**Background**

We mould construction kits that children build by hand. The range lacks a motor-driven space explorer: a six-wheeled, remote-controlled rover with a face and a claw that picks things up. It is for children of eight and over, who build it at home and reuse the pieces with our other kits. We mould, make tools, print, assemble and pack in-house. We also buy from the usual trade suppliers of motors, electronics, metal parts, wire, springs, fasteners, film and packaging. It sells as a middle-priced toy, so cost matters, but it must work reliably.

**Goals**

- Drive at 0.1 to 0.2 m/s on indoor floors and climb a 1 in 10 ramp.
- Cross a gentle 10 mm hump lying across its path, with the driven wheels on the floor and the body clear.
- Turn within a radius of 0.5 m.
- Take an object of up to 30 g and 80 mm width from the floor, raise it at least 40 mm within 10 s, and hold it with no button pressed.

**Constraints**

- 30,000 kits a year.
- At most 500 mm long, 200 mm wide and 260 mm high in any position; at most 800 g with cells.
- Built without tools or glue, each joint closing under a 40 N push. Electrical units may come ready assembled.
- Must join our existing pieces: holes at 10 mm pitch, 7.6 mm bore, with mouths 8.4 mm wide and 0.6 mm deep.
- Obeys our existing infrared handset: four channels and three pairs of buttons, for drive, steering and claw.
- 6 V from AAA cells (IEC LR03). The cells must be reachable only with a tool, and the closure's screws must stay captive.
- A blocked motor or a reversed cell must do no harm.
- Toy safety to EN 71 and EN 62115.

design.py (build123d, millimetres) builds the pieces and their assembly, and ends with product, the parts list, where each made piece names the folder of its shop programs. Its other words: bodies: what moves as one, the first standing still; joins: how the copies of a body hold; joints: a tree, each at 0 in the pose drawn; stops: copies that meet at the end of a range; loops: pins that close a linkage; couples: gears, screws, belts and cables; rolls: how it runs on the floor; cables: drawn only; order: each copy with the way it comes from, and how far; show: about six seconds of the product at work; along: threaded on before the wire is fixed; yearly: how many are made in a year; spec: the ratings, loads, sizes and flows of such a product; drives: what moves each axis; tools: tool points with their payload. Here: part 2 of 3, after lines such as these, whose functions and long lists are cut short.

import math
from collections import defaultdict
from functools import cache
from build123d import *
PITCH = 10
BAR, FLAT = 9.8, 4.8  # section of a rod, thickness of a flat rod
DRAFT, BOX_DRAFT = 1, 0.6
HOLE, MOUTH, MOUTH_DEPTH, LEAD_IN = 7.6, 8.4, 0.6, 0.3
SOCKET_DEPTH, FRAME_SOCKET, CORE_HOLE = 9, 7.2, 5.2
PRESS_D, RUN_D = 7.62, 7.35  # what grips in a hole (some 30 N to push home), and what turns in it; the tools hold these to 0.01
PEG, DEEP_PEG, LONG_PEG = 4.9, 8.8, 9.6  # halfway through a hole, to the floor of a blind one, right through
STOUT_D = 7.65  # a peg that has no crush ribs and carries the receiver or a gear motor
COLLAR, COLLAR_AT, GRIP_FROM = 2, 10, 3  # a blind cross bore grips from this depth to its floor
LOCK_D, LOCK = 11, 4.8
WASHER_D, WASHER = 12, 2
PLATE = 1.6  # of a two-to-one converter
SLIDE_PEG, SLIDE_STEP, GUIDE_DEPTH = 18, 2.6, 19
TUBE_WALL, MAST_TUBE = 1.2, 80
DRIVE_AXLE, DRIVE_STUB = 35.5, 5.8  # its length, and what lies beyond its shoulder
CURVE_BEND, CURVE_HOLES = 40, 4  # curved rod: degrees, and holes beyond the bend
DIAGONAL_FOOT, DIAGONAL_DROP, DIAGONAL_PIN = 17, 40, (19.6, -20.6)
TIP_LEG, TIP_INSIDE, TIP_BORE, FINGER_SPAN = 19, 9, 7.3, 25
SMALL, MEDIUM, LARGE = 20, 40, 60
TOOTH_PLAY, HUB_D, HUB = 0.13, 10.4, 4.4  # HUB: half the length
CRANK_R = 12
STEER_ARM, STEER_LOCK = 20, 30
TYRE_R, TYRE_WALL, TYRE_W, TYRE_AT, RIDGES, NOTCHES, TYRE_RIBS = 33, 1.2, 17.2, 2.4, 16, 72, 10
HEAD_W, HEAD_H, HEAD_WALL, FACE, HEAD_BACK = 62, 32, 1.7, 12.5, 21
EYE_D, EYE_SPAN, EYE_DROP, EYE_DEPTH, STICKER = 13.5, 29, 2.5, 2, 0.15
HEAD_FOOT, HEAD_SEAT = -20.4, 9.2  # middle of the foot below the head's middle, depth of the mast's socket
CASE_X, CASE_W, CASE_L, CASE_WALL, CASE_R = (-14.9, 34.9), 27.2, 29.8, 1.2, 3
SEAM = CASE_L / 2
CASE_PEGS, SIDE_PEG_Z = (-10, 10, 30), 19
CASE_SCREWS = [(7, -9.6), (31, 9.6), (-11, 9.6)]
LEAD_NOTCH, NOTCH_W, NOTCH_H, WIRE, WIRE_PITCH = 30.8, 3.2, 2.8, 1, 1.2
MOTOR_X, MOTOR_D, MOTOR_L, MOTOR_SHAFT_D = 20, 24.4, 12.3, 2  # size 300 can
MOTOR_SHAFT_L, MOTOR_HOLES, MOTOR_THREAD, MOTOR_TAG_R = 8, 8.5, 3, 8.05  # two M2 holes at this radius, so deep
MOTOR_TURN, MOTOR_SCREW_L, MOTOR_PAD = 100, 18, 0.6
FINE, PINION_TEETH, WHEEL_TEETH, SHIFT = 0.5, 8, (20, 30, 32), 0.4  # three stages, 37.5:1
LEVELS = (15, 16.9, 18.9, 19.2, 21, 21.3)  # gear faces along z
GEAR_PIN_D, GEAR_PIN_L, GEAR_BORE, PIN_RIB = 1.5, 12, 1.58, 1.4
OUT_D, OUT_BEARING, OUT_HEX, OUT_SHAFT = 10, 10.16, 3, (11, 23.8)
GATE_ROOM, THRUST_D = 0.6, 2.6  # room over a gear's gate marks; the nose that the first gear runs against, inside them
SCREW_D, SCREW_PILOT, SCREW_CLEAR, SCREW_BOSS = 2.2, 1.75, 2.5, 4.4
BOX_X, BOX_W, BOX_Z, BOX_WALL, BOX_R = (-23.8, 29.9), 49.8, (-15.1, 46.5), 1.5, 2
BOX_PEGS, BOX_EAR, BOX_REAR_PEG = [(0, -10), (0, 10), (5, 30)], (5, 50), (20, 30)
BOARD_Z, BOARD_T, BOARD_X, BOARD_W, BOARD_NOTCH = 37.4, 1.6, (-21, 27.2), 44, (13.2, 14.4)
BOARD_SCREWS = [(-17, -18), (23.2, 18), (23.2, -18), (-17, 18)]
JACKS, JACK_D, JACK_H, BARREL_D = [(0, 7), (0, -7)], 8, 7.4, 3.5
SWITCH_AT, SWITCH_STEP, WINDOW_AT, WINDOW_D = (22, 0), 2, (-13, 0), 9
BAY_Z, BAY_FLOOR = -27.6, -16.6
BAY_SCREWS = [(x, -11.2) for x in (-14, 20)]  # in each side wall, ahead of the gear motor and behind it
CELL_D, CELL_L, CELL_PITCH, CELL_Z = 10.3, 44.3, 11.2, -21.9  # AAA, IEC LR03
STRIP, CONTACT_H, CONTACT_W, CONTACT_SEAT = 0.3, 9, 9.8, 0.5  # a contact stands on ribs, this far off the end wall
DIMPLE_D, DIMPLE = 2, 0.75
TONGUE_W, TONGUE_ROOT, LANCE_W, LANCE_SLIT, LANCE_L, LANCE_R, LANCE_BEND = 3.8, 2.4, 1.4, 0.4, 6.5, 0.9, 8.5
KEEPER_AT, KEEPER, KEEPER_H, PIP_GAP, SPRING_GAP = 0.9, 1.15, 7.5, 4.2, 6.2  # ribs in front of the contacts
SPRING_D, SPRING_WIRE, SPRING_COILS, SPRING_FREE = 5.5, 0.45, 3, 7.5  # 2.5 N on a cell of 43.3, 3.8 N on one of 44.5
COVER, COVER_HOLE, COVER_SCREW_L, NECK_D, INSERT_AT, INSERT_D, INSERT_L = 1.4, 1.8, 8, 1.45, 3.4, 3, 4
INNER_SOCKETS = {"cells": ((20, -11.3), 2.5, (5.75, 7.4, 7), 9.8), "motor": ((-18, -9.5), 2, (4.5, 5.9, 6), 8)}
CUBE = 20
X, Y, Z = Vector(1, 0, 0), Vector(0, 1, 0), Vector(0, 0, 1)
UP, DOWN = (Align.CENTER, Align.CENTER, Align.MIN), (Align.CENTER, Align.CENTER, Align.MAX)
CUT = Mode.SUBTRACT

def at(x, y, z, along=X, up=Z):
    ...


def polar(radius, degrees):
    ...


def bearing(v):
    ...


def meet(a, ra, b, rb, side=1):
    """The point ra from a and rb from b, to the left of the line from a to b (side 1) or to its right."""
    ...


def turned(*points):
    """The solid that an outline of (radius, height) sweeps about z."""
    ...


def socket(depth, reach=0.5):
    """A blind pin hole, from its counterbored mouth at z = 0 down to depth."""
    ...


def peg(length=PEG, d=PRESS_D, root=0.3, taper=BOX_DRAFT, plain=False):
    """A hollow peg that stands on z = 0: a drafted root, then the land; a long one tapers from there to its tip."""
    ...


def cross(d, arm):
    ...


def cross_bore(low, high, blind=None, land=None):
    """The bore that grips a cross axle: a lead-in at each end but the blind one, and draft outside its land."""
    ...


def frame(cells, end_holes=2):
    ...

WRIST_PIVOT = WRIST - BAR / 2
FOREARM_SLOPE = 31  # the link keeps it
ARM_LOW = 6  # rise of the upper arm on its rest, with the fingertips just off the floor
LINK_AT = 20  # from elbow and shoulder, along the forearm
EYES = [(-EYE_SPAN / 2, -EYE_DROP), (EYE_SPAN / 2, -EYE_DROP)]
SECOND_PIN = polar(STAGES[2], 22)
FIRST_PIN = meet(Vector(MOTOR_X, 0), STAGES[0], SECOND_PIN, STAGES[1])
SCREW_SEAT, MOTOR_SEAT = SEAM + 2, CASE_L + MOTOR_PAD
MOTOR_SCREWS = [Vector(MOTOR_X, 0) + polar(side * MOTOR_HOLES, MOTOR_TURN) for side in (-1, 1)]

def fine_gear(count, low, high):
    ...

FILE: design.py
def make_first_gear():
    with BuildPart() as part:
        add(fine_gear(WHEEL_TEETH[0], LEVELS[1], LEVELS[2]))
        add(fine_gear(PINION_TEETH, LEVELS[2], LEVELS[5] - 0.1))
        with Locations((0, 0, LEVELS[0])):
            Cylinder(1.8, LEVELS[1] - LEVELS[0], align=UP)
        Cylinder(GEAR_BORE / 2, 2 * CASE_L, mode=CUT)
    return part.part


def make_second_gear():
    with BuildPart() as part:
        add(fine_gear(WHEEL_TEETH[1], LEVELS[3], LEVELS[4]))
        add(fine_gear(PINION_TEETH, LEVELS[0], LEVELS[3]))
        with Locations((0, 0, LEVELS[4])):
            Cylinder(1.8, LEVELS[5] - LEVELS[4] - 0.1, align=UP)
        Cylinder(GEAR_BORE / 2, 2 * CASE_L, mode=CUT)
    return part.part


def hex_bar(across, low, high):
    with BuildPart() as bar:
        with BuildSketch(Plane.XY.offset(low)):
            RegularPolygon(across / 2, 6, major_radius=False)
        extrude(amount=high - low)
    return bar.part


JOURNAL, SOCKET_FLOOR = CASE_WALL + 1.7, OUT_SHAFT[1] + 0.1


def make_output_gear():
    with BuildPart() as part:
        add(fine_gear(WHEEL_TEETH[2], LEVELS[0] + 0.2, LEVELS[3] - GATE_ROOM))
        add(turned((0, 0), (OUT_D / 2 - LEAD_IN, 0), (OUT_D / 2, LEAD_IN), (OUT_D / 2, JOURNAL), (OUT_D / 2 + 0.4, JOURNAL), (OUT_D / 2 + 0.62, LEVELS[0] + 0.2), (0, LEVELS[0] + 0.2)))
        add(cross_bore(0, COLLAR_AT, COLLAR_AT, (GRIP_FROM, COLLAR_AT)), mode=CUT)
        add(hex_bar(OUT_HEX - 0.06, OUT_SHAFT[0], CASE_L), mode=CUT)
    return part.part


def make_output_socket():
    step = CASE_L - JOURNAL
    with BuildPart() as part:
        add(turned((0, LEVELS[5]), (OUT_D / 2 + 0.55, LEVELS[5]), (OUT_D / 2 + 0.4, step), (OUT_D / 2, step), (OUT_D / 2, CASE_L - LEAD_IN), (OUT_D / 2 - LEAD_IN, CASE_L), (0, CASE_L)))
        add(cross_bore(SOCKET_FLOOR, CASE_L, SOCKET_FLOOR, (SOCKET_FLOOR, CASE_L - GRIP_FROM)), mode=CUT)
        add(hex_bar(OUT_HEX - 0.06, 0, SOCKET_FLOOR), mode=CUT)
    return part.part


def make_output_shaft():
    return hex_bar(OUT_HEX, *OUT_SHAFT)


def make_gear_pin():
    r = GEAR_PIN_D / 2
    return turned((0, 0), (r - 0.15, 0), (r, 0.15), (r, GEAR_PIN_L - 0.15), (r - 0.15, GEAR_PIN_L), (0, GEAR_PIN_L))


def make_motor():
    """Its front lies on z = 0."""
    with BuildPart() as part:
        Cylinder(MOTOR_D / 2, MOTOR_L - 2.5, align=DOWN)
        fillet(part.faces().sort_by(Axis.Z)[-1].edges(), 0.9)
        with Locations((0, 0, -MOTOR_L)):
            Cylinder(MOTOR_D / 2 - 0.5, 2.5, align=UP)  # end cap
            Cylinder(3, 1.25, align=DOWN)  # rear bearing
            with PolarLocations(MOTOR_TAG_R, 2):
                Box(2.5, 2.4, 0.6, align=DOWN)  # solder tags, bent flat
        Cylinder(3, 1.2, align=UP)
        Cylinder(MOTOR_SHAFT_D / 2 + 0.02, 4.4, mode=CUT)
        with PolarLocations(MOTOR_HOLES, 2):
            Cylinder(1, MOTOR_THREAD, align=DOWN, mode=CUT)
    return part.part


def make_motor_shaft():
    r = MOTOR_SHAFT_D / 2
    return turned((0, -2.1), (r, -2.1), (r, MOTOR_SHAFT_L - 0.2), (r - 0.2, MOTOR_SHAFT_L), (0, MOTOR_SHAFT_L))


def make_motor_screw():
    with BuildPart() as part:
        add(turned((0, -MOTOR_SCREW_L), (0.8, -MOTOR_SCREW_L), (1, 0.2 - MOTOR_SCREW_L), (1, 0), (2, 0), (2, 1), (1.3, 1.6), (0, 1.6)))
        with Locations((0, 0, 1.6)):
            add(extrude(cross(2, 0.5), -1, mode=Mode.PRIVATE), mode=CUT)
    return part.part


def make_lead_grommet():
    """Moulded on the twin lead; the origin is the middle of the case's notch, and the lead runs along y."""
    with BuildPart() as part:
        Box(NOTCH_W - 0.1, CASE_WALL + 0.4, NOTCH_H - 0.05)
        with Locations(*[(0, side * (CASE_WALL / 2 + 0.5), 0) for side in (-1, 1)]):
            Box(NOTCH_W - 0.1, 0.7, NOTCH_H + 2)
        with Locations(*[at(side * WIRE_PITCH / 2, 0, 0, X, Y) for side in (-1, 1)]):
            Cylinder(WIRE / 2 + 0.03, 4 * CASE_WALL, mode=CUT)
    return part.part


def screw(length):
    r = SCREW_D / 2
    with BuildPart() as part:
        add(turned((0, -length), (0.2, -length), (r, 1.76 - length), (r, 0), (2.1, 0), (2.1, 1.06), (1.4, 1.83), (0, 1.83)))
        with Locations((0, 0, 1.83)):
            add(extrude(cross(2.2, 0.5), -1, mode=Mode.PRIVATE), mode=CUT)
    return part.part


def make_long_screw():
    return screw(9.5)


def make_short_screw():
    return screw(6.5)


# ---------------------------------------------------------------- receiver

BOX_MID = sum(BOX_X) / 2
BOX_L = BOX_X[1] - BOX_X[0]
BOARD_TOP = BOARD_Z + BOARD_T
CELL_ROWS = [(i - 1.5) * CELL_PITCH for i in range(4)]
COVER_SCREWS = [(BOX_X[0] - 2.6, 0), (BOX_X[1] + 2.6, 0)]
BAY_END = BOX_L / 2 - BOX_WALL  # from the middle of the bay to an end wall
PLUS_ENDS = (-1, 1, -1, 1)  # of the cells, row by row
PLUS_FACE = CONTACT_SEAT + STRIP + DIMPLE  # 0.5 behind the keepers, so that only a cell's pip reaches it
SPRING_L = 2 * BAY_END - PLUS_FACE - CELL_L - CONTACT_SEAT - STRIP


def box_face(x, z, side):
    """A place on a side wall of the receiver, with z pointing outward."""
    return at(x, side * BOX_W / 2, z, X, side * Y)


def box_outline(inset=0):
    with BuildSketch() as outline:
        with Locations((BOX_MID, 0)):
            RectangleRounded(BOX_L - 2 * inset, BOX_W - 2 * inset, max(BOX_R - inset, 0.8))
    return outline.sketch


def make_receiver_housing():
    low, top = BOX_Z
    roof, ear = top - BOX_WALL, BOX_W / 2 - 0.8
    with BuildPart() as part:
        extrude(Pos(0, 0, low) * box_outline(), top - low, taper=BOX_DRAFT)
        extrude(Pos(0, 0, low) * box_outline(BOX_WALL), roof - low, taper=BOX_DRAFT, mode=CUT)
        for side in (-1, 1):
            for x in (-5.1, 5.1):  # ribs that guide the gear motor's pegs
                with BuildSketch(Plane.XY.offset(low + 1.5)):
                    with Locations((x, side * 19.6)):
                        Rectangle(1.25, 8)
                extrude(amount=roof - low - 1.5, taper=-0.55)
            with BuildSketch(Plane.XY.offset(CASE_PEGS[2] + PRESS_D / 2 + 0.05)):  # and stop them
                with Locations((0, side * 17.6)):
                    Rectangle(9.4, 1.2)
            extrude(amount=roof - CASE_PEGS[2] - PRESS_D / 2, taper=-DRAFT)
            with BuildSketch(Plane.XY.offset(top)):  # ear
                with Locations((BOX_EAR[0], side * (ear - 4))):
                    Rectangle(BAR, 8)
            extrude(amount=BOX_EAR[1] + BAR / 2 - top, taper=DRAFT)
            with Locations(box_face(*BOX_EAR, side)):
                add(socket(FRAME_SOCKET), mode=CUT)
            with Locations(*[box_face(x, z, side) for x, z in BOX_PEGS], at(BOX_X[1], side * BOX_REAR_PEG[0], BOX_REAR_PEG[1], Y, X)):
                add(peg(d=STOUT_D, root=1))
            with Locations(box_face(0, 0, side)):
                Cylinder(MOUTH / 2 - 0.3, 2 * BOX_WALL + 1, mode=CUT)
            with Locations(*[box_face(x, z, side) for x, z in BAY_SCREWS]):
                Cylinder(SCREW_CLEAR / 2, 2 * BOX_WALL + 1, mode=CUT)
        with Locations(*BOARD_SCREWS):
            add(turned((0, BOARD_TOP), (SCREW_BOSS / 2, BOARD_TOP), (SCREW_BOSS / 2 + 0.15, roof + 0.1), (0, roof + 0.1)))
            with Locations((0, 0, BOARD_TOP)):
                Cylinder(SCREW_PILOT / 2, roof - BOARD_TOP + 0.3, align=UP, mode=CUT)
        with Locations((0, 0, top)):
            with Locations(*JACKS):
                Cylinder(JACK_D / 2 + 0.25, BOX_WALL, align=DOWN, mode=CUT)
            with Locations(WINDOW_AT):
                Cylinder(WINDOW_D / 2, BOX_WALL, align=DOWN, mode=CUT)
            with Locations(SWITCH_AT):
                Box(2.6, 4 * SWITCH_STEP + 3, BOX_WALL, align=DOWN, mode=CUT)
    return part.part


def make_cell_bay():
    top, side_wall, insert_top = BOX_Z[0], BOX_W / 2 - BOX_WALL - 0.3, BAY_Z + INSERT_AT + INSERT_L
    with BuildPart() as part:
        extrude(Pos(0, 0, top) * box_outline(), BAY_Z - top, taper=BOX_DRAFT)
        with BuildSketch(Plane.XY.offset(BAY_FLOOR)):
            with Locations((BOX_MID, 0)):
                Rectangle(2 * BAY_END, 2 * side_wall)
        extrude(amount=BAY_Z - BAY_FLOOR, taper=-BOX_DRAFT, mode=CUT)
        with Locations(*[(BOX_MID, y * CELL_PITCH, BAY_FLOOR) for y in (-1, 0, 1)]):
            Box(2 * (BAY_END - KEEPER_AT - KEEPER / 2), 1.2, 2.9, align=DOWN)  # ribs between the cells
        for end, bounds in ((-1, (-2, 0, 2)), (1, (-2, -1, 1, 2))):
            off_wall = lambda gap: BOX_MID + end * (BAY_END - gap)
            gaps = [(PIP_GAP if plus == end else SPRING_GAP) / 2 for plus in PLUS_ENDS]
            edges = [-side_wall - 0.5, *[y + way * gap for y, gap in zip(CELL_ROWS, gaps) for way in (-1, 1)], side_wall + 0.5]
            with BuildSketch(Plane.XY.offset(BAY_FLOOR)):  # keepers hold the contacts, and hold the flat end of a reversed cell off them
                for low, high in zip(edges[::2], edges[1::2]):
                    with Locations((off_wall(KEEPER_AT + KEEPER / 2), (low + high) / 2)):
                        Rectangle(KEEPER, high - low)
                with Locations(*[(off_wall(0), y) for y in CELL_ROWS]):  # seats behind them
                    Rectangle(2 * CONTACT_SEAT, 2)
            extrude(amount=-KEEPER_H, taper=BOX_DRAFT)
            for k in bounds:  # partitions between the contacts
                low, high = k * CELL_PITCH - 0.6 - (k == -2) * 0.6, k * CELL_PITCH + 0.6 + (k == 2) * 0.6
                with Locations((off_wall(0.5), (low + high) / 2, BAY_FLOOR)):
                    Box(1.6, high - low, 2.9, align=DOWN)
            with Locations(*[(off_wall(CONTACT_SEAT + KEEPER_AT / 2), y, BAY_FLOOR) for y in CELL_ROWS]):
                Box(KEEPER_AT, TONGUE_W + 0.2, BOX_WALL, align=UP, mode=CUT)  # the contacts' tongues pass here
        with Locations(*COVER_SCREWS):  # a brass insert goes in from above, onto a shoulder
            add(turned((0, BAY_Z), (3, BAY_Z), (3.22, top), (0, top)))
            add(turned((0, BAY_Z), (1.2, BAY_Z), (1.15, BAY_Z + INSERT_AT), (INSERT_D / 2, BAY_Z + INSERT_AT), (INSERT_D / 2, insert_top), (2, insert_top), (2.1, top), (0, top)), mode=CUT)
        for side in (-1, 1):  # lugs inside the housing
            with BuildSketch(Plane.XY.offset(top)):
                with Locations(*[(x, side * (BOX_W / 2 - BOX_WALL - 2.9)) for x, _ in BAY_SCREWS]):
                    Rectangle(4.4, 5.6)
            extrude(amount=6.6, taper=DRAFT)
            with Locations(*[box_face(x, z, side) for x, z in BAY_SCREWS]):
                Cylinder(SCREW_PILOT / 2, 7.4, align=DOWN, mode=CUT)
        with Locations(*[(BOX_MID + end * (BAY_END - 0.7), k * CELL_PITCH, top) for end in (-1, 1) for k in (-1, 1)]):
            Box(1.2, 5, 2, align=UP)  # pilots
    return part.part


def make_cell_cover():
    with BuildPart() as part:
        with BuildSketch(Plane.XY.offset(BAY_Z)):
            add(box_outline(0.15))
            with Locations((BOX_MID, 0)):
                SlotCenterToCenter(COVER_SCREWS[1][0] - COVER_SCREWS[0][0], 6)
            with Locations(*COVER_SCREWS):
                Circle(COVER_HOLE / 2, mode=CUT)
        extrude(amount=-COVER)
        with Locations(*[(BOX_MID, side * (BOX_W / 2 - BOX_WALL - 1), BAY_Z) for side in (-1, 1)]):
            Box(30, 1.2, 1.4, align=UP)  # pilots
        with Locations(*[(BOX_MID + x, 0, BAY_Z) for x in (-12, 12)]):
            Box(1.2, 40, 0.45, align=UP)  # keep the cells up
    return part.part


def make_cover_screw():
    """Captive: its short thread is screwed once through the cover's tight hole, and its neck then slides there."""
    neck = COVER + INSERT_AT
    with BuildPart() as part:
        add(turned((0, -COVER_SCREW_L), (0.8, -COVER_SCREW_L), (1, 0.2 - COVER_SCREW_L), (1, -neck), (NECK_D / 2, -neck), (NECK_D / 2, 0), (2, 0), (2, 1), (1.3, 1.6), (0, 1.6)))
        with Locations((0, 0, 1.6)):
            add(extrude(cross(2, 0.5), -1, mode=Mode.PRIVATE), mode=CUT)
    return part.part


def make_cover_insert():
    return turned((1, 0), (1, -INSERT_L), (INSERT_D / 2, -INSERT_L), (INSERT_D / 2, 0))


LANCE_END = TONGUE_ROOT + LANCE_L + math.radians(LANCE_BEND) * (LANCE_R + STRIP / 2)
TONGUE_L = LANCE_END + 0.1 + BOX_WALL
DIMPLE_AT = TONGUE_L + BAY_FLOOR - CELL_Z


def contact(rows):
    """A plate with a dimple and a tongue at each of these x. The tongue passes the bay's floor, where its lance springs out; its end takes a wire."""
    centre, way = Vector(TONGUE_ROOT, STRIP + LANCE_R), polar(LANCE_L, LANCE_BEND)
    outer, inner = [[centre + polar(r, a - 90) for a in (0, LANCE_BEND / 2, LANCE_BEND)] for r in (LANCE_R + STRIP, LANCE_R)]
    upright, top = (Align.CENTER, Align.MIN), DIMPLE_D / 2
    with BuildPart() as part:
        with BuildSketch():
            with Locations((0, TONGUE_L)):
                Rectangle(rows[-1] - rows[0] + CONTACT_W, CONTACT_H, align=upright)
            with Locations(*[(x, 0) for x in rows]):
                Rectangle(TONGUE_W, TONGUE_L, align=upright)
            with Locations(*[(x, TONGUE_ROOT - 0.5) for x in rows]):
                Rectangle(LANCE_W + 2 * LANCE_SLIT, LANCE_END + LANCE_SLIT + 0.5 - TONGUE_ROOT, align=upright, mode=CUT)
                Rectangle(LANCE_W, 0.5, align=upright)
        extrude(amount=STRIP)
        with BuildSketch(*[Plane.YZ.offset(x) for x in rows]):
            with BuildLine():
                ThreePointArc(*outer)
                Polyline(outer[2], outer[2] + way, inner[2] + way, inner[2])
                ThreePointArc(*inner)
                Line(inner[0], outer[0])
            make_face()
        extrude(amount=LANCE_W / 2, both=True)
        with Locations(*[(x, DIMPLE_AT, STRIP) for x in rows]):
            Cone(top + DIMPLE, top, DIMPLE, align=UP)
        with Locations(*[(x, DIMPLE_AT) for x in rows]):
            Cone(top + DIMPLE, top, DIMPLE, align=UP, mode=CUT)
    return part.part


BRIDGE_ROWS = (-CELL_PITCH / 2, CELL_PITCH / 2)


def make_cell_bridge():
    return contact(BRIDGE_ROWS)


def make_cell_terminal():
    return contact((0,))


def make_cell_spring():
    outer, inner = SPRING_D / 2, SPRING_D / 2 - SPRING_WIRE
    return turned((inner, 0), (outer, 0), (outer, SPRING_L), (inner, SPRING_L))


def make_cell():
    r = CELL_D / 2
    return turned((0, 0), (r - 0.4, 0), (r, 0.5), (r, 42.6), (r - 0.4, 43.1), (1.85, 43.1), (1.85, CELL_L), (0, CELL_L))


def board_outline():
    with BuildSketch() as outline:
        with Locations((sum(BOARD_X) / 2, 0)):
            Rectangle(BOARD_X[1] - BOARD_X[0], BOARD_W)
        with Locations((0, -BOARD_W / 2), (0, BOARD_W / 2)):
            Rectangle(BOARD_NOTCH[0], BOARD_W - 2 * BOARD_NOTCH[1], mode=CUT)
        fillet(outline.vertices(), 1)
    return outline.sketch


JACK_PINS = [(-2.5, 0), (2.5, 0)]
SWITCH_PINS = [(x, (i - 2.5) * SWITCH_STEP) for x in (-1.25, 1.25) for i in range(6)]
INNER_PINS = {name: [(x, y + pole * pitch / 2) for pole in (1, -1)] for name, ((x, y), pitch, *_) in INNER_SOCKETS.items()}


def board_holes():
    return [(x + dx, y + dy) for x, y in JACKS for dx, dy in JACK_PINS] + [(SWITCH_AT[0] + x, SWITCH_AT[1] + y) for x, y in SWITCH_PINS] + [pin for pins in INNER_PINS.values() for pin in pins]


def make_board():
    with BuildPart() as part:
        with BuildSketch():
            add(board_outline())
            with Locations(*BOARD_SCREWS):
                Circle(SCREW_CLEAR / 2, mode=CUT)
            with Locations(*board_holes()):
                Circle(0.5, mode=CUT)
        extrude(amount=BOARD_T)
    return part.part


def make_jack():
    with BuildPart() as part:
        add(turned((0, 0), (JACK_D / 2, 0), (JACK_D / 2, JACK_H), (BARREL_D / 2 + 0.3, JACK_H), (BARREL_D / 2 - 0.03, JACK_H - 0.5), (BARREL_D / 2 - 0.03, 0.8), (0, 0.8)))
        with Locations(*JACK_PINS):
            Cylinder(0.4, BOARD_T + 1.2, align=DOWN)
    return part.part


PLUG_H = 18


def make_plug():
    """Moulded on its lead; the shoulder lies on z = 0."""
    r = BARREL_D / 2
    return turned((0, -6), (r - 0.3, -6), (r, -5.7), (r, 0), (5.4, 0), (5.4, 11.6), (4.8, 12.4), (4, 12.4), (3.9, PLUG_H - 0.4), (3.5, PLUG_H), (0, PLUG_H))


def inner_socket(name):
    """A shrouded header on z = 0, with a keyway in one wall."""
    _, pitch, (deep, wide, high), _ = INNER_SOCKETS[name]
    with BuildPart() as part:
        Box(deep, wide, high, align=UP)
        with Locations((0, 0, 1.8)):
            Box(deep - 1.2, wide - 1.2, high, align=UP, mode=CUT)
            with Locations((deep / 2, 0)):
                Box(2, 1.4, high, align=UP, mode=CUT)
        with Locations((0, -pitch / 2), (0, pitch / 2)):
            Box(0.6, 0.6, BOARD_T + 1.2, align=DOWN)
    return part.part


def inner_plug(name):
    _, _, (deep, wide, high), mated = INNER_SOCKETS[name]
    with BuildPart() as part:
        with Locations((0, 0, 1.8)):
            Box(deep - 1.17, wide - 1.17, mated - 1.8, align=UP)
            with Locations((deep / 2 - 0.5, 0)):
                Box(1, 1.2, mated - 1.8, align=UP)  # key
        with Locations((0, 0, high + 0.1)):
            Box(deep, wide, mated - high - 0.1, align=UP)
    return part.part


def make_supply_socket():
    return inner_socket("cells")


def make_supply_plug():
    return inner_plug("cells")


def make_drive_socket():
    return inner_socket("motor")


def make_drive_plug():
    return inner_plug("motor")


def make_switch():
    with BuildPart() as part:
        Box(5.4, 4 * SWITCH_STEP + 6.6, 4.5, align=UP)
        with Locations((0, 0, 4.5)):
            Box(1.7, 4 * SWITCH_STEP + 2, 1, align=DOWN, mode=CUT)
        with Locations(*SWITCH_PINS):
            Box(0.4, 0.6, BOARD_T + 1.2, align=DOWN)
    return part.part


def make_switch_lever():
    with BuildPart() as part:
        with Locations((0, 0, 3.55)):
            Box(1.5, 2, 7, align=UP)
    return part.part


def make_infrared_window():
    r = WINDOW_D / 2
    return turned((r - 1.2, -BOX_WALL), (r - 0.2, -BOX_WALL), (r - 0.04, 0.3 - BOX_WALL), (r - 0.04, 0), (r + 1, 0), (r + 0.8, 1), (r - 1.5, 2.6), (0, 3), (0, 1.8), (r - 2, 1.4), (r - 1.3, 0.4))


def make_cube_stack():
    with BuildPart() as part:
        for level in (0.5, 1.5):
            with Locations((0, 0, level * CUBE)):
                Box(CUBE, CUBE, CUBE)
                with Locations(*[Location(Plane(way * CUBE / 2, z_dir=way)) for way in (X, -X, Y, -Y)]):
                    Cylinder(4, 5.5, align=DOWN, mode=CUT)
    return part.part


# ================================================================ the rover, in the order in which it is built
# Chassis coordinates: x to the rear from the shoulder, y to the right, z up.

SHOULDER, WORM_Z, FLOOR_Z = Vector(0, 100), 80, 60
WALL_Y, MOTOR_FACE = 30, 35.1
KING_X, KING_Y, BEAM_Z, FRONT_AXLE_Z = -20, 50, 50, 30
PIVOT, REAR_AXLE_AT, IDLER_AT, CURVE_AT = Vector(125, 40), 50, 20, -30  # the bogie
GEAR_Y, BOGIE_Y, WHEEL_Y = 40.2, 50.2, 57.4
MAST_X, MAST_Y = 20, 50
PUSH_ROD, CLAW_LINK, BRACE = 40, 40, 60
GUIDE_AT, SLIDER_W = 50, 10
LOWER_FINGER_W = SLIDER_W - FINGER_SPAN
STEER, BOGIE_TILT, ARM_RISE, CLAW_OPEN, HEAD_TURN, FRONT_TURN, MIDDLE_TURN = 8, 21.62, 21.5, 53.5, 27.5, -14, -12
ARM_DROP, ARM_LIFT, CLAW_SHUT, BOGIE_SWING = ARM_LOW - ARM_RISE, 49, 3.8, [-51, 8.2]  # ends of travel, where pieces meet

REAR_AXLE = PIVOT + polar(REAR_AXLE_AT, -BOGIE_TILT)
NOSE_DOWN = -bearing(REAR_AXLE - Vector(KING_X, FRONT_AXLE_Z))  # front and rear wheels stand on the floor
CHASSIS = Pos(KING_X, 0, TYRE_R) * Rot(0, -NOSE_DOWN, 0) * Pos(-KING_X, 0, -FRONT_AXLE_Z)
SIDES = {"left": -1, "right": 1}

places, bodies, joins, order = defaultdict(list), defaultdict(list, chassis=[]), [], []
joints, loops, couples, cables = [], [], [], []


def point(frame, *p):
    return [round(v, 4) for v in (frame * Pos(*p)).position]


def heading(frame, way):
    return [round(v, 7) for v in (frame * Pos(way)).position - frame.position]


def side_view(p, y, angle=0, up=-Y):
    """A place given in the side view, turned anticlockwise as seen from the left."""
    way = polar(1, angle)
    return at(p.X, y, p.Y, Vector(way.X, 0, way.Y), up)


def mesh(phase, count, other, centre, other_centre):
    """The angle at which a gear of `other` teeth meshes with one of `count` teeth that stands at phase."""
    line = bearing(other_centre - centre)
    return line + 180 + 180 / other - (phase - line) * count / other


class Group:
    """Pieces that are put together one after another; places and ways are given in its frame."""

    def __init__(self, name, frame=CHASSIS, body="chassis"):
        self.name, self.frame, self.body, self.steps = name, frame, body, []

    def step(self, names, way, travel):
        self.steps.append({"put": names} | ({"from": heading(self.frame, way), "travel": travel} if way else {}))

    def put(self, piece, place, way=None, *grips, body=None, how="press", travel=40):
        """Adds a copy that comes from `way` and is pressed into the copies named."""
        places[piece].append(self.frame * place)
        name = f"{piece}-{len(places[piece])}"
        bodies[body or self.body].append(name)
        joins.extend([name, other, how] for other in grips)
        self.step([name], way, travel)
        return name

    def fit(self, group, way, *pairs, travel=60):
        """Adds a group that was built aside; each pair is pressed together as it arrives."""
        order.append({"group": group.name, "steps": group.steps})
        joins.extend([a, b, "press"] for a, b in pairs)
        self.step(["@" + group.name], way, travel)


def joint(name, on, moves, frame, where, axis, kind="hinge", **more):
    joints.append({"name": name, "type": kind, "on": on, "moves": moves, "at": point(frame, *where), "axis": heading(frame, axis)} | more)


def loop(a, b, frame, where, axis):
    loops.append({"between": [a, b], "at": point(frame, *where), "axis": heading(frame, axis)})


def couple(follows, drive, ratio, follower, driver):
    couples.append({"follows": follows, "drive": drive, "ratio": ratio, "between": [follower, driver]})


def gear_motor(name, frame, turn):
    """One gear motor, its output turned by `turn`: the group, and the copies that others are joined to.
    Gears, journals and the output's two thrust shoulders are greased before the case is shut."""
    g, out, origin, motor_at = Group(f"{name} gear motor", frame), f"{name} output", Vector(), Vector(MOTOR_X, 0)
    second_turn = mesh(turn, WHEEL_TEETH[2], PINION_TEETH, origin, SECOND_PIN)
    first_turn = mesh(second_turn, WHEEL_TEETH[1], PINION_TEETH, SECOND_PIN, FIRST_PIN)
    rotor_turn = mesh(first_turn, WHEEL_TEETH[0], PINION_TEETH, FIRST_PIN, motor_at)
    rear = g.put("Case rear", Pos())
    for pin in (FIRST_PIN, SECOND_PIN):
        g.put("Gear pin", Pos(pin.X, pin.Y, LEVELS[0]), -Z, rear)
    socket_end = g.put("Output socket", Rot(0, 0, turn), -Z, body=out)
    shaft = g.put("Output shaft", Rot(0, 0, turn), -Z, socket_end, body=out)
    second = g.put("Second gear", Pos(SECOND_PIN) * Rot(0, 0, second_turn), -Z, body=f"{name} second gear")
    first = g.put("First gear", Pos(FIRST_PIN) * Rot(0, 0, first_turn), -Z, body=f"{name} first gear")
    gear = g.put("Output gear", Rot(0, 0, turn), -Z, shaft, body=out)
    m = Group(f"{name} motor", frame)
    can = m.put("Motor", Pos(MOTOR_X, 0, SEAM) * Rot(0, 0, MOTOR_TURN))
    rotor = m.put("Motor shaft", Pos(MOTOR_X, 0, SEAM), body=f"{name} rotor")
    m.steps = [{"put": [can, rotor]}]
    pinion = m.put("Motor pinion", Pos(motor_at) * Rot(0, 0, rotor_turn), Z, rotor, body=f"{name} rotor")
    g.fit(m, -Z)
    for place in MOTOR_SCREWS:  # bought with a locking patch on the thread
        g.put("Motor screw", Pos(place + Z * MOTOR_SEAT), Z)
    g.put("Lead grommet", Pos(LEAD_NOTCH, (CASE_WALL - CASE_W) / 2, SEAM - NOTCH_H / 2), -Z)
    front = g.put("Case front", Pos(), -Z)
    for x, y in CASE_SCREWS:
        g.put("Case screw", Pos(x, y, SCREW_SEAT), Z)
    chain = [(out, origin, gear), (f"{name} second gear", SECOND_PIN, second), (f"{name} first gear", FIRST_PIN, first), (f"{name} rotor", motor_at, pinion)]
    for body, centre, _ in chain:
        joint(body, "chassis", body, frame, (centre.X, centre.Y, LEVELS[2]), Z)
    for (a, _, driver), (b, _, follower), count in zip(chain, chain[1:], WHEEL_TEETH[::-1]):
        couple(b, a, -count / PINION_TEETH, follower, driver)
    return g, dict(front=front, rear=rear, gear=gear, socket=socket_end, motor=[can, rotor])


def wheel(body, frame, stub, kind):
    """A wheel with its tyre, to be pushed onto its stub axle when all else is done."""
    g = Group(body, frame, body)
    rim = g.put("Wheel", Pos())
    tyres[body] = g.put(kind, Pos(0, 0, TYRE_AT), -Z, rim, how="snap")
    wheels.append((g, CHASSIS.inverse() * frame, (rim, stub)))


rover, tyres, wheels = Group("rover"), {}, []

# ---------------------------------------------------------------- floor frame and steering
floor = rover.put("Floor frame", at(0, 0, FLOOR_Z, Y))
under = FLOOR_Z - PITCH / 2
beam_pins, bearer_pins = [[rover.put("Anchor pin", Pos(x, s * PITCH, under), -Z, floor) for s in (-1, 1)] for x in (KING_X, -KING_X)]

steering = Group("steering")
beam = steering.put("11-hole rod", at(KING_X, 0, BEAM_Z, Y))
beam_top, arm_end = BEAM_Z + BAR / 2, polar(STEER_ARM, STEER)
plug = steering.put("Shaft plug", Pos(KING_X, 0, beam_top) * Rot(0, 0, STEER), Z, body="steering gear")
large_gear = steering.put("Large gear", Pos(KING_X, 0, BEAM_Z - SMALL / 2) * Rot(0, 0, STEER), -Z, plug, body="steering gear")
joint("steering", "chassis", "steering gear", CHASSIS, (KING_X, 0, BEAM_Z), Z, range=[-STEER_LOCK - STEER, STEER_LOCK - STEER])
knuckles = {}

for side, s in SIDES.items():
    g = Group(f"{side} knuckle", CHASSIS * Pos(KING_X, s * KING_Y, FRONT_AXLE_Z) * Rot(0, 0, STEER), f"{side} knuckle")
    hub, out, rolling = BAR / 2 + 0.2 + 2 * WASHER, s * Y, f"{side} front wheel"
    knuckles[side] = g.put("Steering knuckle", at(0, 0, PITCH, X, -Y))
    spin = lambda y: side_view(Vector(), s * y, FRONT_TURN, out)
    stub = g.put("Axle 35", spin(-BAR / 2 - 0.2 - COLLAR - COLLAR_AT), -out, body=rolling)
    for k in (2, 1):  # two keep the rim 2 mm off the beam's corner at full lock
        g.put("Washer", spin(hub - k * WASHER), out, stub, body=rolling)
    wheel(rolling, g.frame * spin(hub), stub, "Hard tyre")
    steering.fit(g, -Z, travel=80)
    steering.put("Joint pin", Pos(KING_X, s * KING_Y, beam_top), Z, knuckles[side], body=g.body, travel=19)
    joint(f"{side} king pin", "chassis", g.body, g.frame, (0, 0, 2 * PITCH), Z)
    joint(rolling, g.body, rolling, g.frame, (0, 0, 0), Y)
tie_x = KING_X + arm_end.X
steering.put("11-hole rod", at(tie_x, arm_end.Y, BEAM_Z, Y), Z, body="tie rod")
steering.put("Shaft pin", Pos(tie_x, arm_end.Y, beam_top), Z, large_gear, body="steering gear")
joint("tie rod", "steering gear", "tie rod", CHASSIS, (tie_x, arm_end.Y, BEAM_Z), Z)
for side, s in SIDES.items():
    steering.put("Joint pin", Pos(tie_x, arm_end.Y + s * KING_Y, beam_top), Z, knuckles[side], body=f"{side} knuckle")
    loop("tie rod", f"{side} knuckle", CHASSIS, (tie_x, arm_end.Y + s * KING_Y, BEAM_Z), Z)
rover.fit(steering, -Z, *[(beam, pin) for pin in beam_pins], travel=80)
rover.put("Pegged dual rod", at(-KING_X, 0, BEAM_Z, Y, X), -Z, *bearer_pins)

steer_turn = 180 / SMALL + STEER * LARGE / SMALL
on_steer_axle = lambda x, up=X: Pos(x, 0, BEAM_Z) * Rot(steer_turn, 0, 0) * at(0, 0, 0, -Z, up)
steer_pinion = rover.put("Small gear", on_steer_axle(KING_X + LARGE / 2 + 0.4, -X), Z, body="steer output")
steer_axle = rover.put("Axle 35", on_steer_axle(42, -X), X, steer_pinion, body="steer output")
couple("steer output", "steering", LARGE / SMALL, steer_pinion, large_gear)

# ---------------------------------------------------------------- the arm's linkage, in the side view and along the forearm
row = [SHOULDER + polar(i * SMALL, 180 - ARM_RISE) for i in range(4)]
ELBOW = row[-1]
FOREARM = CHASSIS * side_view(ELBOW, 0, 180 + FOREARM_SLOPE) * at(0, 0, 0, X, -Y)  # x forward, y to the left, z up
wrist_at = GUIDE_AT + 2 * PITCH + BAR / 2 + PLATE + 0.2
finger_pivot = Vector(wrist_at + WRIST_PIVOT, PITCH)
knuckle_pin = finger_pivot + polar(PITCH, 90 + CLAW_OPEN)
link_pin = Vector(knuckle_pin.X - math.sqrt(CLAW_LINK**2 - (knuckle_pin.Y - PITCH) ** 2), PITCH)
push_pin = Vector(link_pin.X - 2 * PITCH, SLIDER_W)
crank_pin = meet(Vector(), CRANK_R, push_pin, PUSH_ROD)
phases = [180 + FOREARM_SLOPE - bearing(crank_pin)]
for far, near in zip(row[:0:-1], row[-2::-1]):
    phases.insert(0, mesh(phases[0], SMALL, SMALL, far, near))
worm_turn = -SMALL * (phases[0] - 270)

# ---------------------------------------------------------------- worm and the two wired gear motors
post = rover.put("Post rod", at(KING_X, 0, WORM_Z - PITCH / 2, Z, X), Z, floor)
on_worm_axle = lambda x: Pos(x, 0, WORM_Z) * Rot(worm_turn, 0, 0) * at(0, 0, 0, Z, X)
worm_axle = rover.put("Axle 70", on_worm_axle(MOTOR_FACE + COLLAR_AT - 70), X, body="arm output")
worm = rover.put("Worm", on_worm_axle(0), X, worm_axle, body="arm output", travel=70)
worm_bearer = rover.put("7-hole cross rod", at(30, 0, WORM_Z, Y, X), X)

STEER_MOTOR, ARM_MOTOR = CHASSIS * at(MOTOR_FACE, 0, BEAM_Z, -Z, X), CHASSIS * at(MOTOR_FACE, 0, WORM_Z, Z, X)
wall_pegs = {-1: [], 1: []}  # what each side wall is pressed onto: copy, and the piece of the wall
for s in (-1, 1):  # with the floor frame's own pegs, these hold it level
    pin = rover.put("Anchor pin", Pos(0, s * 2 * PITCH, FLOOR_Z + PITCH / 2), Z, floor)
    wall_pegs[s].append((rover.put("Right-angle converter", at(0, s * 2 * PITCH, FLOOR_Z + PITCH, -s * Y), Z, pin), "front frame"))
mount = Group("steer motor mount")
upper_bar = mount.put("5-hole rod", at(70, 0, 60, Y, X))
lower_pins = []
for s in (-1, 1):
    y = s * 2 * PITCH
    ahead = mount.put("Short anchor pin", at(65, y, 60, Y, X), -X, upper_bar)
    behind = mount.put("Short anchor pin", at(75, y, 60, Y, X), X, upper_bar)
    wall_pegs[s].append((mount.put("Right-angle converter", at(60, y, 60, -s * Y, X), -X, ahead), "lower rail"))
    hanger = mount.put("3-hole wide rod", at(80, y, 50, Z, X), X, behind)
    lower_pins.append(mount.put("Anchor pin", at(75, y, 40, Y, X), -X, hanger))
lower_bar = mount.put("5-hole rod", at(70, 0, 40, Y, X), -X, *lower_pins)
g, steer_motor = gear_motor("steer", STEER_MOTOR, steer_turn)
mount.fit(g, -X, (steer_motor["rear"], upper_bar), (steer_motor["rear"], lower_bar))
rover.fit(mount, X, (steer_motor["gear"], steer_axle))

mount = Group("arm motor mount")
bar = mount.put("5-hole rod", at(70, 0, 90, Y, X))
for s in (-1, 1):
    pin = mount.put("Anchor pin", at(75, s * 2 * PITCH, 90, Y, X), X, bar)
    wall_pegs[s].append((mount.put("Right-angle converter", at(80, s * 2 * PITCH, 90, -s * Y, X), X, pin), "rear frame"))
g, arm_motor = gear_motor("arm", ARM_MOTOR, worm_turn)
mount.fit(g, -X, (arm_motor["rear"], bar))
rover.fit(mount, X, (arm_motor["gear"], worm_axle))

# ---------------------------------------------------------------- upper arm with its gear row
arm = Group("arm", body="upper arm")
flat_y, outer_y, middle = (BAR + FLAT) / 2 + 0.2, BAR / 2 + 1.5 * FLAT + 0.4, (SHOULDER + ELBOW) / 2
arm.put("Black flat rod", side_view(middle, flat_y, -ARM_RISE))
shoulder_axle = arm.put("Axle 70", side_view(SHOULDER, 35, phases[0]), -Y, body="worm wheel", travel=50)
gears = [arm.put("Small gear", side_view(SHOULDER, 0, phases[0]), -Y, shoulder_axle, body="worm wheel", travel=50)]
for k in (1, 2):
    plug = arm.put("Shaft plug", side_view(row[k], flat_y + FLAT / 2, phases[k], Y), Y, body=f"arm idler {k}")
    gears.append(arm.put("Small gear", side_view(row[k], 0, phases[k]), -Y, plug, body=f"arm idler {k}"))
g = Group("elbow gear", body="crank")
elbow_axle = g.put("Axle 35", side_view(ELBOW, -outer_y - FLAT / 2, phases[3], Y))
gears.append(g.put("Small gear", side_view(ELBOW, 0, phases[3]), Y, elbow_axle))
arm.fit(g, -Y)
arm_rod = arm.put("Black flat rod", side_view(middle, -flat_y, -ARM_RISE), -Y, travel=50)
for k in range(3):
    arm.put("Axle lock", side_view(SHOULDER, outer_y + k * (LOCK + 0.2), phases[0]), Y, shoulder_axle, body="worm wheel")
bracket = arm.put("Link bracket", side_view(SHOULDER, 0), -Y, body="chassis", travel=50)

# ---------------------------------------------------------------- forearm, slider and crank
fore = Group("forearm", FOREARM, "forearm")
fore.steps = arm.steps
cheeks = {}


def forearm_cheek(side, t):
    g = Group(f"{side} forearm cheek", FOREARM, "forearm")
    white = g.put("White flat rod", at(30, t * outer_y, 0, X, Y))
    pin = g.put("Short anchor pin", at(PITCH, t * (flat_y + outer_y) / 2, 0, X, Y), -t * Y, white)
    cheeks[side] = white, g.put("Black flat rod", at(40, t * flat_y, 0, X, Y), -t * Y, pin)
    fore.fit(g, t * Y)


button = lambda u, t: at(u, t * (outer_y + FLAT / 2), 0, X, t * Y)
forearm_cheek("right", -1)
buttons = [fore.put("Button pin", button(u, -1), -Y, *cheeks["right"]) for u in (GUIDE_AT, GUIDE_AT + PITCH)]
slider = Group("slider", FOREARM, "slider")
slider_at = link_pin.X - PITCH
slide_rod = slider.put("5-hole cross rod", at(slider_at, 0, SLIDER_W, X, Y))
slider.put("Slide converter", at(slider_at - 2 * PITCH - BAR / 2 - SLIDE_STEP - PLATE / 2, 0, SLIDER_W / 2, Z, X), -X, slide_rod)
corners = {t: slider.put("Corner converter", at(link_pin.X, t * PITCH, SLIDER_W, X, t * Z), t * Y, slide_rod) for t in (-1, 1)}
guide = slider.put("Guide rod", at(GUIDE_AT, 0, 0, X, Y), X, body="forearm")
fore.fit(slider, Y, *[(guide, pin) for pin in buttons])
forearm_cheek("left", 1)
for u in (GUIDE_AT, GUIDE_AT + PITCH):
    fore.put("Button pin", button(u, 1), Y, *cheeks["left"], guide)

g = Group("push rod", FOREARM, "push rod")
push_way = (push_pin - crank_pin) / PUSH_ROD
push_rod = g.put("7-hole wide rod", at(crank_pin.X + PITCH * push_way.X, -PITCH, crank_pin.Y + PITCH * push_way.Y, Vector(push_way.X, 0, push_way.Y), Y))
crank = g.put("Shaft pin", at(crank_pin.X, BAR / 2 - PITCH, crank_pin.Y, X, Y), Y, body="crank")
fore.fit(g, -Y)
fore.put("Joint pin", at(push_pin.X, BAR / 2, push_pin.Y, X, Y), Y, push_rod, body="push rod")
arm.put("Medium gear", side_view(ELBOW, outer_y + FLAT / 2 + 0.3 + HUB, phases[3], Y), Y, elbow_axle, crank, body="crank")

# ---------------------------------------------------------------- claw
plate = fore.put("Wrist converter", at(wrist_at - 0.1 - PLATE / 2, 0, 0, Y, X), X, guide)
wrist = fore.put("Trapezoid block", Pos(wrist_at, 0, 0), X, plate)
tips, fingers = {}, {}
for side, s in SIDES.items():
    t, jaw = -s, f"{side} fingers"
    fore.put("Axle 35", Pos(finger_pivot.X, t * PITCH, LOWER_FINGER_W + BAR / 2 + 0.1 - COLLAR_AT), -Z, wrist)
    frame_of_jaw = FOREARM * Pos(finger_pivot.X, t * PITCH, 0) * Rot(0, 0, t * CLAW_OPEN)
    for level, w, way in (("lower", LOWER_FINGER_W, -Z), ("upper", SLIDER_W, Z)):
        g = Group(f"{side} {level} finger", frame_of_jaw, jaw)
        finger, end = g.put("Finger rod", Pos(2 * PITCH, 0, w)), 4 * PITCH + BAR / 2 - PEG
        stem = g.put("Tube 20", at(end, 0, w, Y, X), X, finger)
        tips[side] = g.put("Flat triangle", at(end + 20 - PEG, 0, w, X, -t * Y), X, stem)
        if level == "lower":
            spacer = g.put("Tube 30", Pos(2 * PITCH, 0, (SLIDER_W + LOWER_FINGER_W - 30) / 2), Z, finger)
            fore.fit(g, way)
        else:
            pin = g.put("Anchor pin", at(PITCH, t * PITCH / 2, w, X, Y), t * Y, finger)
            knuckle = g.put("Knuckle rod", Pos(PITCH, t * PITCH, w), t * Y, pin)
            fore.fit(g, way, (finger, spacer))
            fingers[side] = finger
    rear_end, front_end = [Vector(p.X, t * p.Y, SLIDER_W + PITCH) for p in (link_pin, knuckle_pin)]
    fore.put("Black 5-hole rod", at(*(rear_end + front_end) / 2, front_end - rear_end), Z, body=f"{side} claw link")
    fore.put("Joint pin", Pos(rear_end + Z * BAR / 2), Z, corners[t], body="slider")
    fore.put("Joint pin", Pos(front_end + Z * BAR / 2), Z, knuckle, body=jaw)
    # The worm, with a lead of 3 degrees, locks itself: the claw can then move only if the arm does, which the friction pins hold.
    hinge = {"range": [0, CLAW_OPEN - CLAW_SHUT], "after": {"lift": 0}} if s < 0 else {}
    joint("claw" if s < 0 else jaw, "forearm", jaw, frame_of_jaw, (0, 0, 0), -t * Z, **hinge)
    joint(f"{side} claw link", "slider", f"{side} claw link", FOREARM, rear_end, Z)
    loop(f"{side} claw link", jaw, FOREARM, front_end, Z)

link_foot, link_head = [p + polar(LINK_AT, 180 + FOREARM_SLOPE) for p in (SHOULDER, ELBOW)]
link_y = -2 * PITCH
link = arm.put("7-hole wide rod", side_view((link_foot + link_head) / 2, link_y, -ARM_RISE), -Y, body="link")
on_link = lambda p: side_view(p, link_y - BAR / 2, 90 - ARM_RISE)
arm.put("Friction pin", on_link(link_head), -Y, *cheeks["left"], body="forearm")
brake = arm.put("Friction pin", on_link(link_foot), -Y, bracket, body="chassis")
next(entry for entry in joints if entry["name"] == "claw")["holds_by"] = [brake, link]
rover.fit(arm, Z, (bracket, post), travel=120)

flat = lambda p, y=0: (p.X, y, p.Y)
# One motor works both claw and arm. The link's friction pins hold the arm, so the gear row first shuts the claw, and lifts
# only when the squeeze outweighs them and the arm's weight. Reversed, it opens the claw and then lowers the arm to its rest.
joint("worm wheel", "chassis", "worm wheel", CHASSIS, flat(SHOULDER), Y)
joint("shoulder", "worm wheel", "upper arm", CHASSIS, flat(SHOULDER), Y)
joint("elbow", "upper arm", "forearm", CHASSIS, flat(ELBOW), Y)
joint("lift", "chassis", "link", CHASSIS, flat(link_foot, link_y), Y, range=[ARM_DROP, ARM_LIFT], after={"claw": 0})
loop("link", "forearm", CHASSIS, flat(link_head, link_y), Y)
for body, centre in zip(("arm idler 1", "arm idler 2", "crank"), row[1:]):
    joint(body, "upper arm", body, CHASSIS, flat(centre), Y)
joint("push rod", "crank", "push rod", FOREARM, flat(crank_pin, -PITCH), Y)
joint("slider", "forearm", "slider", FOREARM, (GUIDE_AT - 2 * PITCH, 0, 0), X, kind="slide")
loop("push rod", "slider", FOREARM, flat(push_pin), Y)
couple("arm output", "worm wheel", SMALL, worm, gears[0])
couple("arm idler 1", "shoulder", 1, gears[1], gears[0])
couple("arm idler 2", "arm idler 1", -1, gears[2], gears[1])
couple("crank", "arm idler 2", -1, gears[3], gears[2])
stops = [
    {"joint": "claw", "at": 0, "between": list(fingers.values())},
    {"joint": "claw", "at": CLAW_OPEN - CLAW_SHUT, "between": list(tips.values())},
    {"joint": "lift", "at": ARM_DROP, "between": [arm_rod, bracket]},
    {"joint": "lift", "at": ARM_LIFT, "between": [arm_rod, cheeks["left"][1]]},
    *[{"joint": "steering", "at": s * STEER_LOCK - STEER, "between": [large_gear, beam]} for s in (-1, 1)],
]

# ---------------------------------------------------------------- receiver, with the third gear motor
RECEIVER = CHASSIS * Pos(*flat(PIVOT))
DRIVE_MOTOR = RECEIVER * at(0, -CASE_L / 2, 0, Z, Y)
receiver = Group("receiver", RECEIVER)
housing = receiver.put("Receiver housing", Pos())
receiver.put("Infrared window", Pos(*WINDOW_AT, BOX_Z[1]), Z, housing, how="glue")  # cemented under its flange
g = Group("board", RECEIVER)
board = g.put("Board", Pos(0, 0, BOARD_Z))
jacks = [g.put("Motor socket", Pos(x, y, BOARD_TOP), Z, board, how="solder") for x, y in JACKS]
under_board = {name: at(*place, BOARD_Z, X, -Z) for name, (place, *_) in INNER_SOCKETS.items()}
supply_socket = g.put("Supply socket", under_board["cells"], -Z, board, how="solder")
drive_socket = g.put("Drive socket", under_board["motor"], -Z, board, how="solder")
switch = g.put("Channel switch", Pos(*SWITCH_AT, BOARD_TOP), Z, board, how="solder")
g.put("Switch lever", Pos(SWITCH_AT[0], SWITCH_AT[1] - SWITCH_STEP, BOARD_TOP), Z, body="switch lever")
g.steps[-2]["put"] += g.steps.pop()["put"]
joint("channel", "chassis", "switch lever", RECEIVER, (*SWITCH_AT, BOARD_TOP + 4), Y, kind="slide", range=[-SWITCH_STEP, 3 * SWITCH_STEP])
receiver.fit(g, -Z, travel=80)
for x, y in BOARD_SCREWS:
    receiver.put("Small screw", at(x, y, BOARD_Z, X, -Z), -Z, travel=70)
# The plugs go in through the open mouth, while gear motor and bay lie beside the housing on their long leads.
receiver.put("Supply plug", under_board["cells"], -Z, supply_socket, travel=70)
receiver.put("Drive plug", under_board["motor"], -Z, drive_socket, travel=70)
g, drive_motor = gear_motor("drive", DRIVE_MOTOR, 0)
receiver.fit(g, -Z)
g = Group("cell bay", RECEIVER)
bay = g.put("Cell bay", Pos())
for x, y in COVER_SCREWS:
    g.put("Cover insert", Pos(x, y, BAY_Z + INSERT_AT + INSERT_L), Z, bay)
contact_place = lambda end, y: at(BOX_MID + end * (BAY_END - CONTACT_SEAT), y, BAY_FLOOR + TONGUE_L, end * Y, -end * X)
for end, rows in ((-1, (0, 1)), (1, (1, 2)), (-1, (2, 3)), (1, (0,)), (1, (3,))):
    c = Group(f"contact {end} {rows[0]}", RECEIVER)
    plate = c.put("Cell bridge" if len(rows) == 2 else "Cell terminal", contact_place(end, sum(CELL_ROWS[k] for k in rows) / len(rows)))
    for k in rows:
        if PLUS_ENDS[k] != end:
            c.put("Cell spring", contact_place(end, CELL_ROWS[k]) * Pos(0, DIMPLE_AT, STRIP), -end * X, plate, how="solder")
    g.fit(c, -Z)
    joins.append([plate, bay, "snap"])
receiver.fit(g, -Z)
for s in (-1, 1):
    for x, z in BAY_SCREWS:
        receiver.put("Small screw", box_face(x, z, s), s * Y)
for y, plus in zip(CELL_ROWS, PLUS_ENDS):
    receiver.put("Cell", at(BOX_MID + plus * (BAY_END - PLUS_FACE - CELL_L), y, CELL_Z, Y, plus * X), -Z)
receiver.put("Cell cover", Pos(), -Z)
for x, y in COVER_SCREWS:
    receiver.put("Cover screw", at(x, y, BAY_Z - COVER, X, -Z), -Z)
for s in (-1, 1):
    receiver.put("3-hole wide rod", at(0, s * WALL_Y, 0, Z, Y), s * Y, housing)
    stay = receiver.put("3-hole rod", at(170 - PIVOT.X, s * BOX_REAR_PEG[0], BOX_REAR_PEG[1], X, Y), X, housing)
    wall_pegs[s].append((receiver.put("Anchor pin", at(180 - PIVOT.X, s * 25, BOX_REAR_PEG[1], X, Y), s * Y, stay), "tower"))
    wall_pegs[s] += [(receiver.put("Anchor pin", box_face(*BOX_EAR, s) * Pos(0, 0, 0.1), s * Y, housing), "post"), (housing, "post")]

# ---------------------------------------------------------------- side walls
BRACE_FOOT, BRACE_SEAT, TIE_Z = Vector(90, 100), Vector(140, 130), 80
brace_head = meet(BRACE_SEAT, PITCH / 2, BRACE_FOOT, BRACE, -1)
skin = WALL_Y + BAR / 2


def side_wall(side, s):
    g, y, out = Group(f"{side} wall"), s * WALL_Y, s * Y
    w = {"front frame": g.put("Square frame", at(20, y, 80, X, Y))}
    rear_pins = []
    for level, z in (("lower rail", 60), ("upper rail", 100)):
        pin = g.put("Anchor pin", at(45, y, z, Y, X), X, w["front frame"])
        w[level] = g.put("3-hole cross rod", at(60, y, z, X, Y), X, pin)
        rear_pins.append(g.put("Anchor pin", at(75, y, z, Y, X), X, w[level]))
    w["rear frame"] = g.put("Square frame", at(100, y, 80, -X, Y), X, *rear_pins)
    w["post"] = g.put("5-hole dual rod", at(130, y, 80, Z, X), X, w["rear frame"])
    tie = g.put("White flat rod", at(110, s * (skin + 0.2 + FLAT / 2), TIE_Z, X, Y), out)
    head = lambda x: at(x, s * (skin + 0.2 + FLAT), TIE_Z, X, out)
    g.put("Button pin", head(80), out, tie, w["rear frame"])
    pin = g.put("Button pin", head(140), out, tie)
    w["tower"] = g.put("Short frame", at(160, y, 95, Z, Y), -out, pin)
    seat = g.put("Two-to-one converter", side_view(BRACE_SEAT, s * (skin + PLATE / 2), bearing(brace_head - BRACE_SEAT), out), out, w["tower"])
    pin = g.put("Short anchor pin", side_view(BRACE_FOOT, s * (skin + PLATE - 0.1)), out, w["rear frame"])
    g.put("White flat rod", side_view((BRACE_FOOT + brace_head) / 2, s * (skin + PLATE + FLAT / 2), bearing(brace_head - BRACE_FOOT)), out, seat, pin)
    w["tube"] = g.put("Tube 20", at(120, s * (WALL_Y - BAR / 2), TIE_Z, X, out), out, tie, w["rear frame"])
    w["pin"] = g.put("Short anchor pin", at(130, s * (skin + 0.3 + FLAT), TIE_Z, X, Y), out, tie)
    return g, w


wall_pegs[1].append((rover.put("Anchor pin", at(20, 25, FLOOR_Z, X, Y), Y, floor), "front frame"))
wall_pegs[-1].append((floor, "front frame"))
walls = {}
g, walls[1] = side_wall("right", 1)
to_wall = lambda s, copies: [(copy, walls[s][part]) for copy, part in copies]
rover.fit(g, Y, *to_wall(1, wall_pegs[1]), travel=100)
rover.fit(receiver, -Y, travel=100)
tower_tie = rover.put("Pegged dual rod", at(160, 0, 140, Y), -Y, walls[1]["tower"])
g, walls[-1] = side_wall("left", -1)
rover.fit(g, -Y, *to_wall(-1, wall_pegs[-1] + [(tower_tie, "tower")]), travel=100)
for s in (-1, 1):
    rover.put("Two-to-one converter", at(35, s * (skin + PLATE / 2), WORM_Z, X, -s * Y), s * Y, worm_bearer, walls[s]["front frame"])

# ---------------------------------------------------------------- bogies and their gears
RUNNING_GEAR = ("drive output", "left bogie", "right bogie")
next(entry for entry in joints if entry["name"] == "drive output")["after"] = dict.fromkeys(RUNNING_GEAR[1:], 0)
idler_at, curve_at = [PIVOT + polar(k, -BOGIE_TILT) for k in (IDLER_AT, CURVE_AT)]
middle_axle, curve_end = [curve_at + polar(k * PITCH, 180 + CURVE_BEND - BOGIE_TILT) for k in (CURVE_HOLES - 1, CURVE_HOLES)]
idler_turn = mesh(90, SMALL, SMALL, PIVOT, idler_at)
rear_turn = mesh(idler_turn, SMALL, MEDIUM, idler_at, REAR_AXLE)
for side, s in SIDES.items():
    out, bogie, rear_wheel, middle_wheel, idler, axle_body = s * Y, *[f"{side} {name}" for name in ("bogie", "rear wheel", "middle wheel", "idler", "drive axle")]
    spin = lambda p, y, angle=0, up=out: side_view(p, s * y, angle, up)
    drive_axle = rover.put("Drive axle", spin(PIVOT, CASE_L / 2 - DRIVE_STUB, 90), out, body=axle_body, travel=50)
    drive_gear = rover.put("Small gear", spin(PIVOT, GEAR_Y, 90, -out), out, drive_axle, body=axle_body)
    g = Group(bogie, body=bogie)
    long_rod = g.put("11-hole rod", spin(idler_at, BOGIE_Y, -BOGIE_TILT))
    pins = [g.put("Anchor pin", spin(curve_at + polar(k, -BOGIE_TILT), BOGIE_Y - PITCH / 2), -out, long_rod) for k in (0, PITCH)]
    g.put("Curved rod", spin(curve_at, GEAR_Y, -BOGIE_TILT, -Y), -out, *pins)
    plug = g.put("Shaft plug", spin(idler_at, BOGIE_Y + BAR / 2, idler_turn), out, body=idler)
    idler_gear = g.put("Small gear", spin(idler_at, GEAR_Y, idler_turn, -out), -out, plug, body=idler)
    stub = g.put("Axle 30", spin(REAR_AXLE, WHEEL_Y + COLLAR_AT, rear_turn, -out), out, body=rear_wheel)
    wheel_gear = g.put("Medium gear", spin(REAR_AXLE, GEAR_Y, rear_turn, -out), -out, stub, body=rear_wheel)
    wheel(rear_wheel, CHASSIS * spin(REAR_AXLE, WHEEL_Y, rear_turn), stub, "Soft tyre")
    locked = Group(f"{side} middle axle", body=middle_wheel)
    stub = locked.put("Axle 35", spin(middle_axle, WHEEL_Y - WASHER + COLLAR_AT, MIDDLE_TURN, -out))
    locked.put("Axle lock", spin(middle_axle, GEAR_Y + BAR / 2 + 0.2 + LOCK / 2, MIDDLE_TURN), -out, stub)
    locked.put("Washer", spin(middle_axle, WHEEL_Y - WASHER, MIDDLE_TURN), out, stub)
    g.fit(locked, out)
    inner_lock = g.put("Axle lock", spin(middle_axle, GEAR_Y - BAR / 2 - 0.2 - LOCK / 2, MIDDLE_TURN), -out, stub, body=middle_wheel)
    wheel(middle_wheel, CHASSIS * spin(middle_axle, WHEEL_Y, MIDDLE_TURN), stub, "Hard tyre")
    rover.fit(g, out)
    g = Group(f"{side} diagonals")
    leg = lambda x: at(x, s * (skin + FLAT + 0.4), TIE_Z, out, s * X)
    ahead = g.put("Diagonal connector", leg(120))
    pin = g.put("Anchor pin", leg(125) * Pos(*DIAGONAL_PIN), X, ahead)
    behind = g.put("Diagonal connector", leg(130), X, pin)
    g.put("Pivot converter", spin(PIVOT, skin + FLAT + 0.4 + DIAGONAL_FOOT - PLATE / 2), -out, ahead, behind)
    rover.fit(g, out, (ahead, walls[s]["tube"]), (behind, walls[s]["pin"]))
    joint(bogie, "chassis", bogie, CHASSIS, flat(PIVOT, s * BOGIE_Y), Y, range=BOGIE_SWING, holds_by="load", lifted=True, after={name: 0 for name in RUNNING_GEAR if name != bogie})
    stops.append({"joint": bogie, "at": BOGIE_SWING[1], "between": [inner_lock, walls[s]["lower rail"]]})
    joint(axle_body, bogie, axle_body, CHASSIS, flat(PIVOT, s * BOGIE_Y), Y)
    loop("drive output", axle_body, CHASSIS, flat(PIVOT + polar(RUN_D / 2 - 1, 90), s * (CASE_L / 2 - 3)), Y)  # keyed by its cross in the motor's output
    joint(idler, bogie, idler, CHASSIS, flat(idler_at, s * BOGIE_Y), Y)
    joint(rear_wheel, bogie, rear_wheel, CHASSIS, flat(REAR_AXLE, s * BOGIE_Y), Y)
    joint(middle_wheel, bogie, middle_wheel, CHASSIS, flat(middle_axle, s * GEAR_Y), Y)
    couple(idler, axle_body, -1, idler_gear, drive_gear)
    couple(rear_wheel, idler, -SMALL / MEDIUM, wheel_gear, idler_gear)

for g, hub, pair in wheels:
    rover.fit(g, Vector(heading(hub, Z)), pair)

# ---------------------------------------------------------------- mast, head and plugs
pin = rover.put("Anchor pin", at(MAST_X, WALL_Y + PITCH / 2, SHOULDER.Y, X, Y), Y, walls[1]["front frame"])
upright = Pos(MAST_X, MAST_Y, SHOULDER.Y) * Rot(0, NOSE_DOWN, 0) * Pos(0, 0, PITCH)
holder = rover.put("3-hole wide rod", upright * at(0, -PITCH, 0, Z, Y), Y, pin)
pin = rover.put("Anchor pin", upright * at(0, -PITCH / 2, 0, X, Y), Y, holder)
step = rover.put("3-hole cross rod", upright * at(0, 0, 0, Z, Y), Y, pin)
mast_foot = upright * Pos(0, 0, PITCH + BAR / 2 - SOCKET_DEPTH)
mast = rover.put("Mast tube", mast_foot, Vector(heading(upright, Z)), step)
HEAD = CHASSIS * mast_foot * Pos(0, 0, MAST_TUBE - HEAD_SEAT) * Rot(0, 0, HEAD_TURN) * at(-BAR / 2, 0, BAR / 2 - HEAD_FOOT, -Y, -X)
head = Group("head", HEAD)
back = head.put("Back shell", Pos())
front = head.put("Face shell", Pos(), Z, back)
for x, y in EYES:
    head.put("Eye sticker", Pos(x, y, FACE - EYE_DEPTH), Z, front, how="glue")
rover.fit(head, Vector(heading(upright, Z)), (back, mast))
for jack, (x, y) in zip(jacks, JACKS):
    rover.put("Motor plug", Pos(PIVOT.X + x, y, PIVOT.Y + BOX_Z[1]), Z, jack)

BACK_OFF = 30
block = (CHASSIS * Pos(*flat(curve_end, -47))).position
rover.put("Cube stack", CHASSIS.inverse() * Pos(block.X + 4, block.Y, 0), -X, body="prop", travel=BACK_OFF)
joint("prop", "chassis", "prop", Pos(), (block.X + 4, block.Y, CUBE), -X, kind="slide", range=[0, BACK_OFF], loose=True)
order += rover.steps

# ---------------------------------------------------------------- wiring
# Supply: four AAA cells in series, 6 V, 0.8 A with all motors stalled, through the XH plug, a MOSFET against a reversed pack, the channel switch and a resettable fuse.
# Logic: 3.3 V from a regulator on the board, 10 mA, for the controller and the infrared receiver.
# Each motor has one 1 A bridge of a DRV8847, limited to 0.27 A (the steering to 0.22 A). The controller reads each bridge's shunt,
# and shuts the bridge off after a second at 0.2 A or more (the arm's at 0.24 A), until the handset's button is let go.
# A suppressor diode across the bridges' supply takes what the drive motor generates when the rover is pushed along switched off.
# Steering motor: a twin lead, plugged into the left socket. Arm motor: a twin lead, plugged into the right socket.
# Drive motor: a twin lead of 80 mm to the PH plug; cells: two wires of 105 mm; both lie in loops in the housing
COIL_R, COIL_PITCH, COIL_TURNS = 6, 2.6, 3
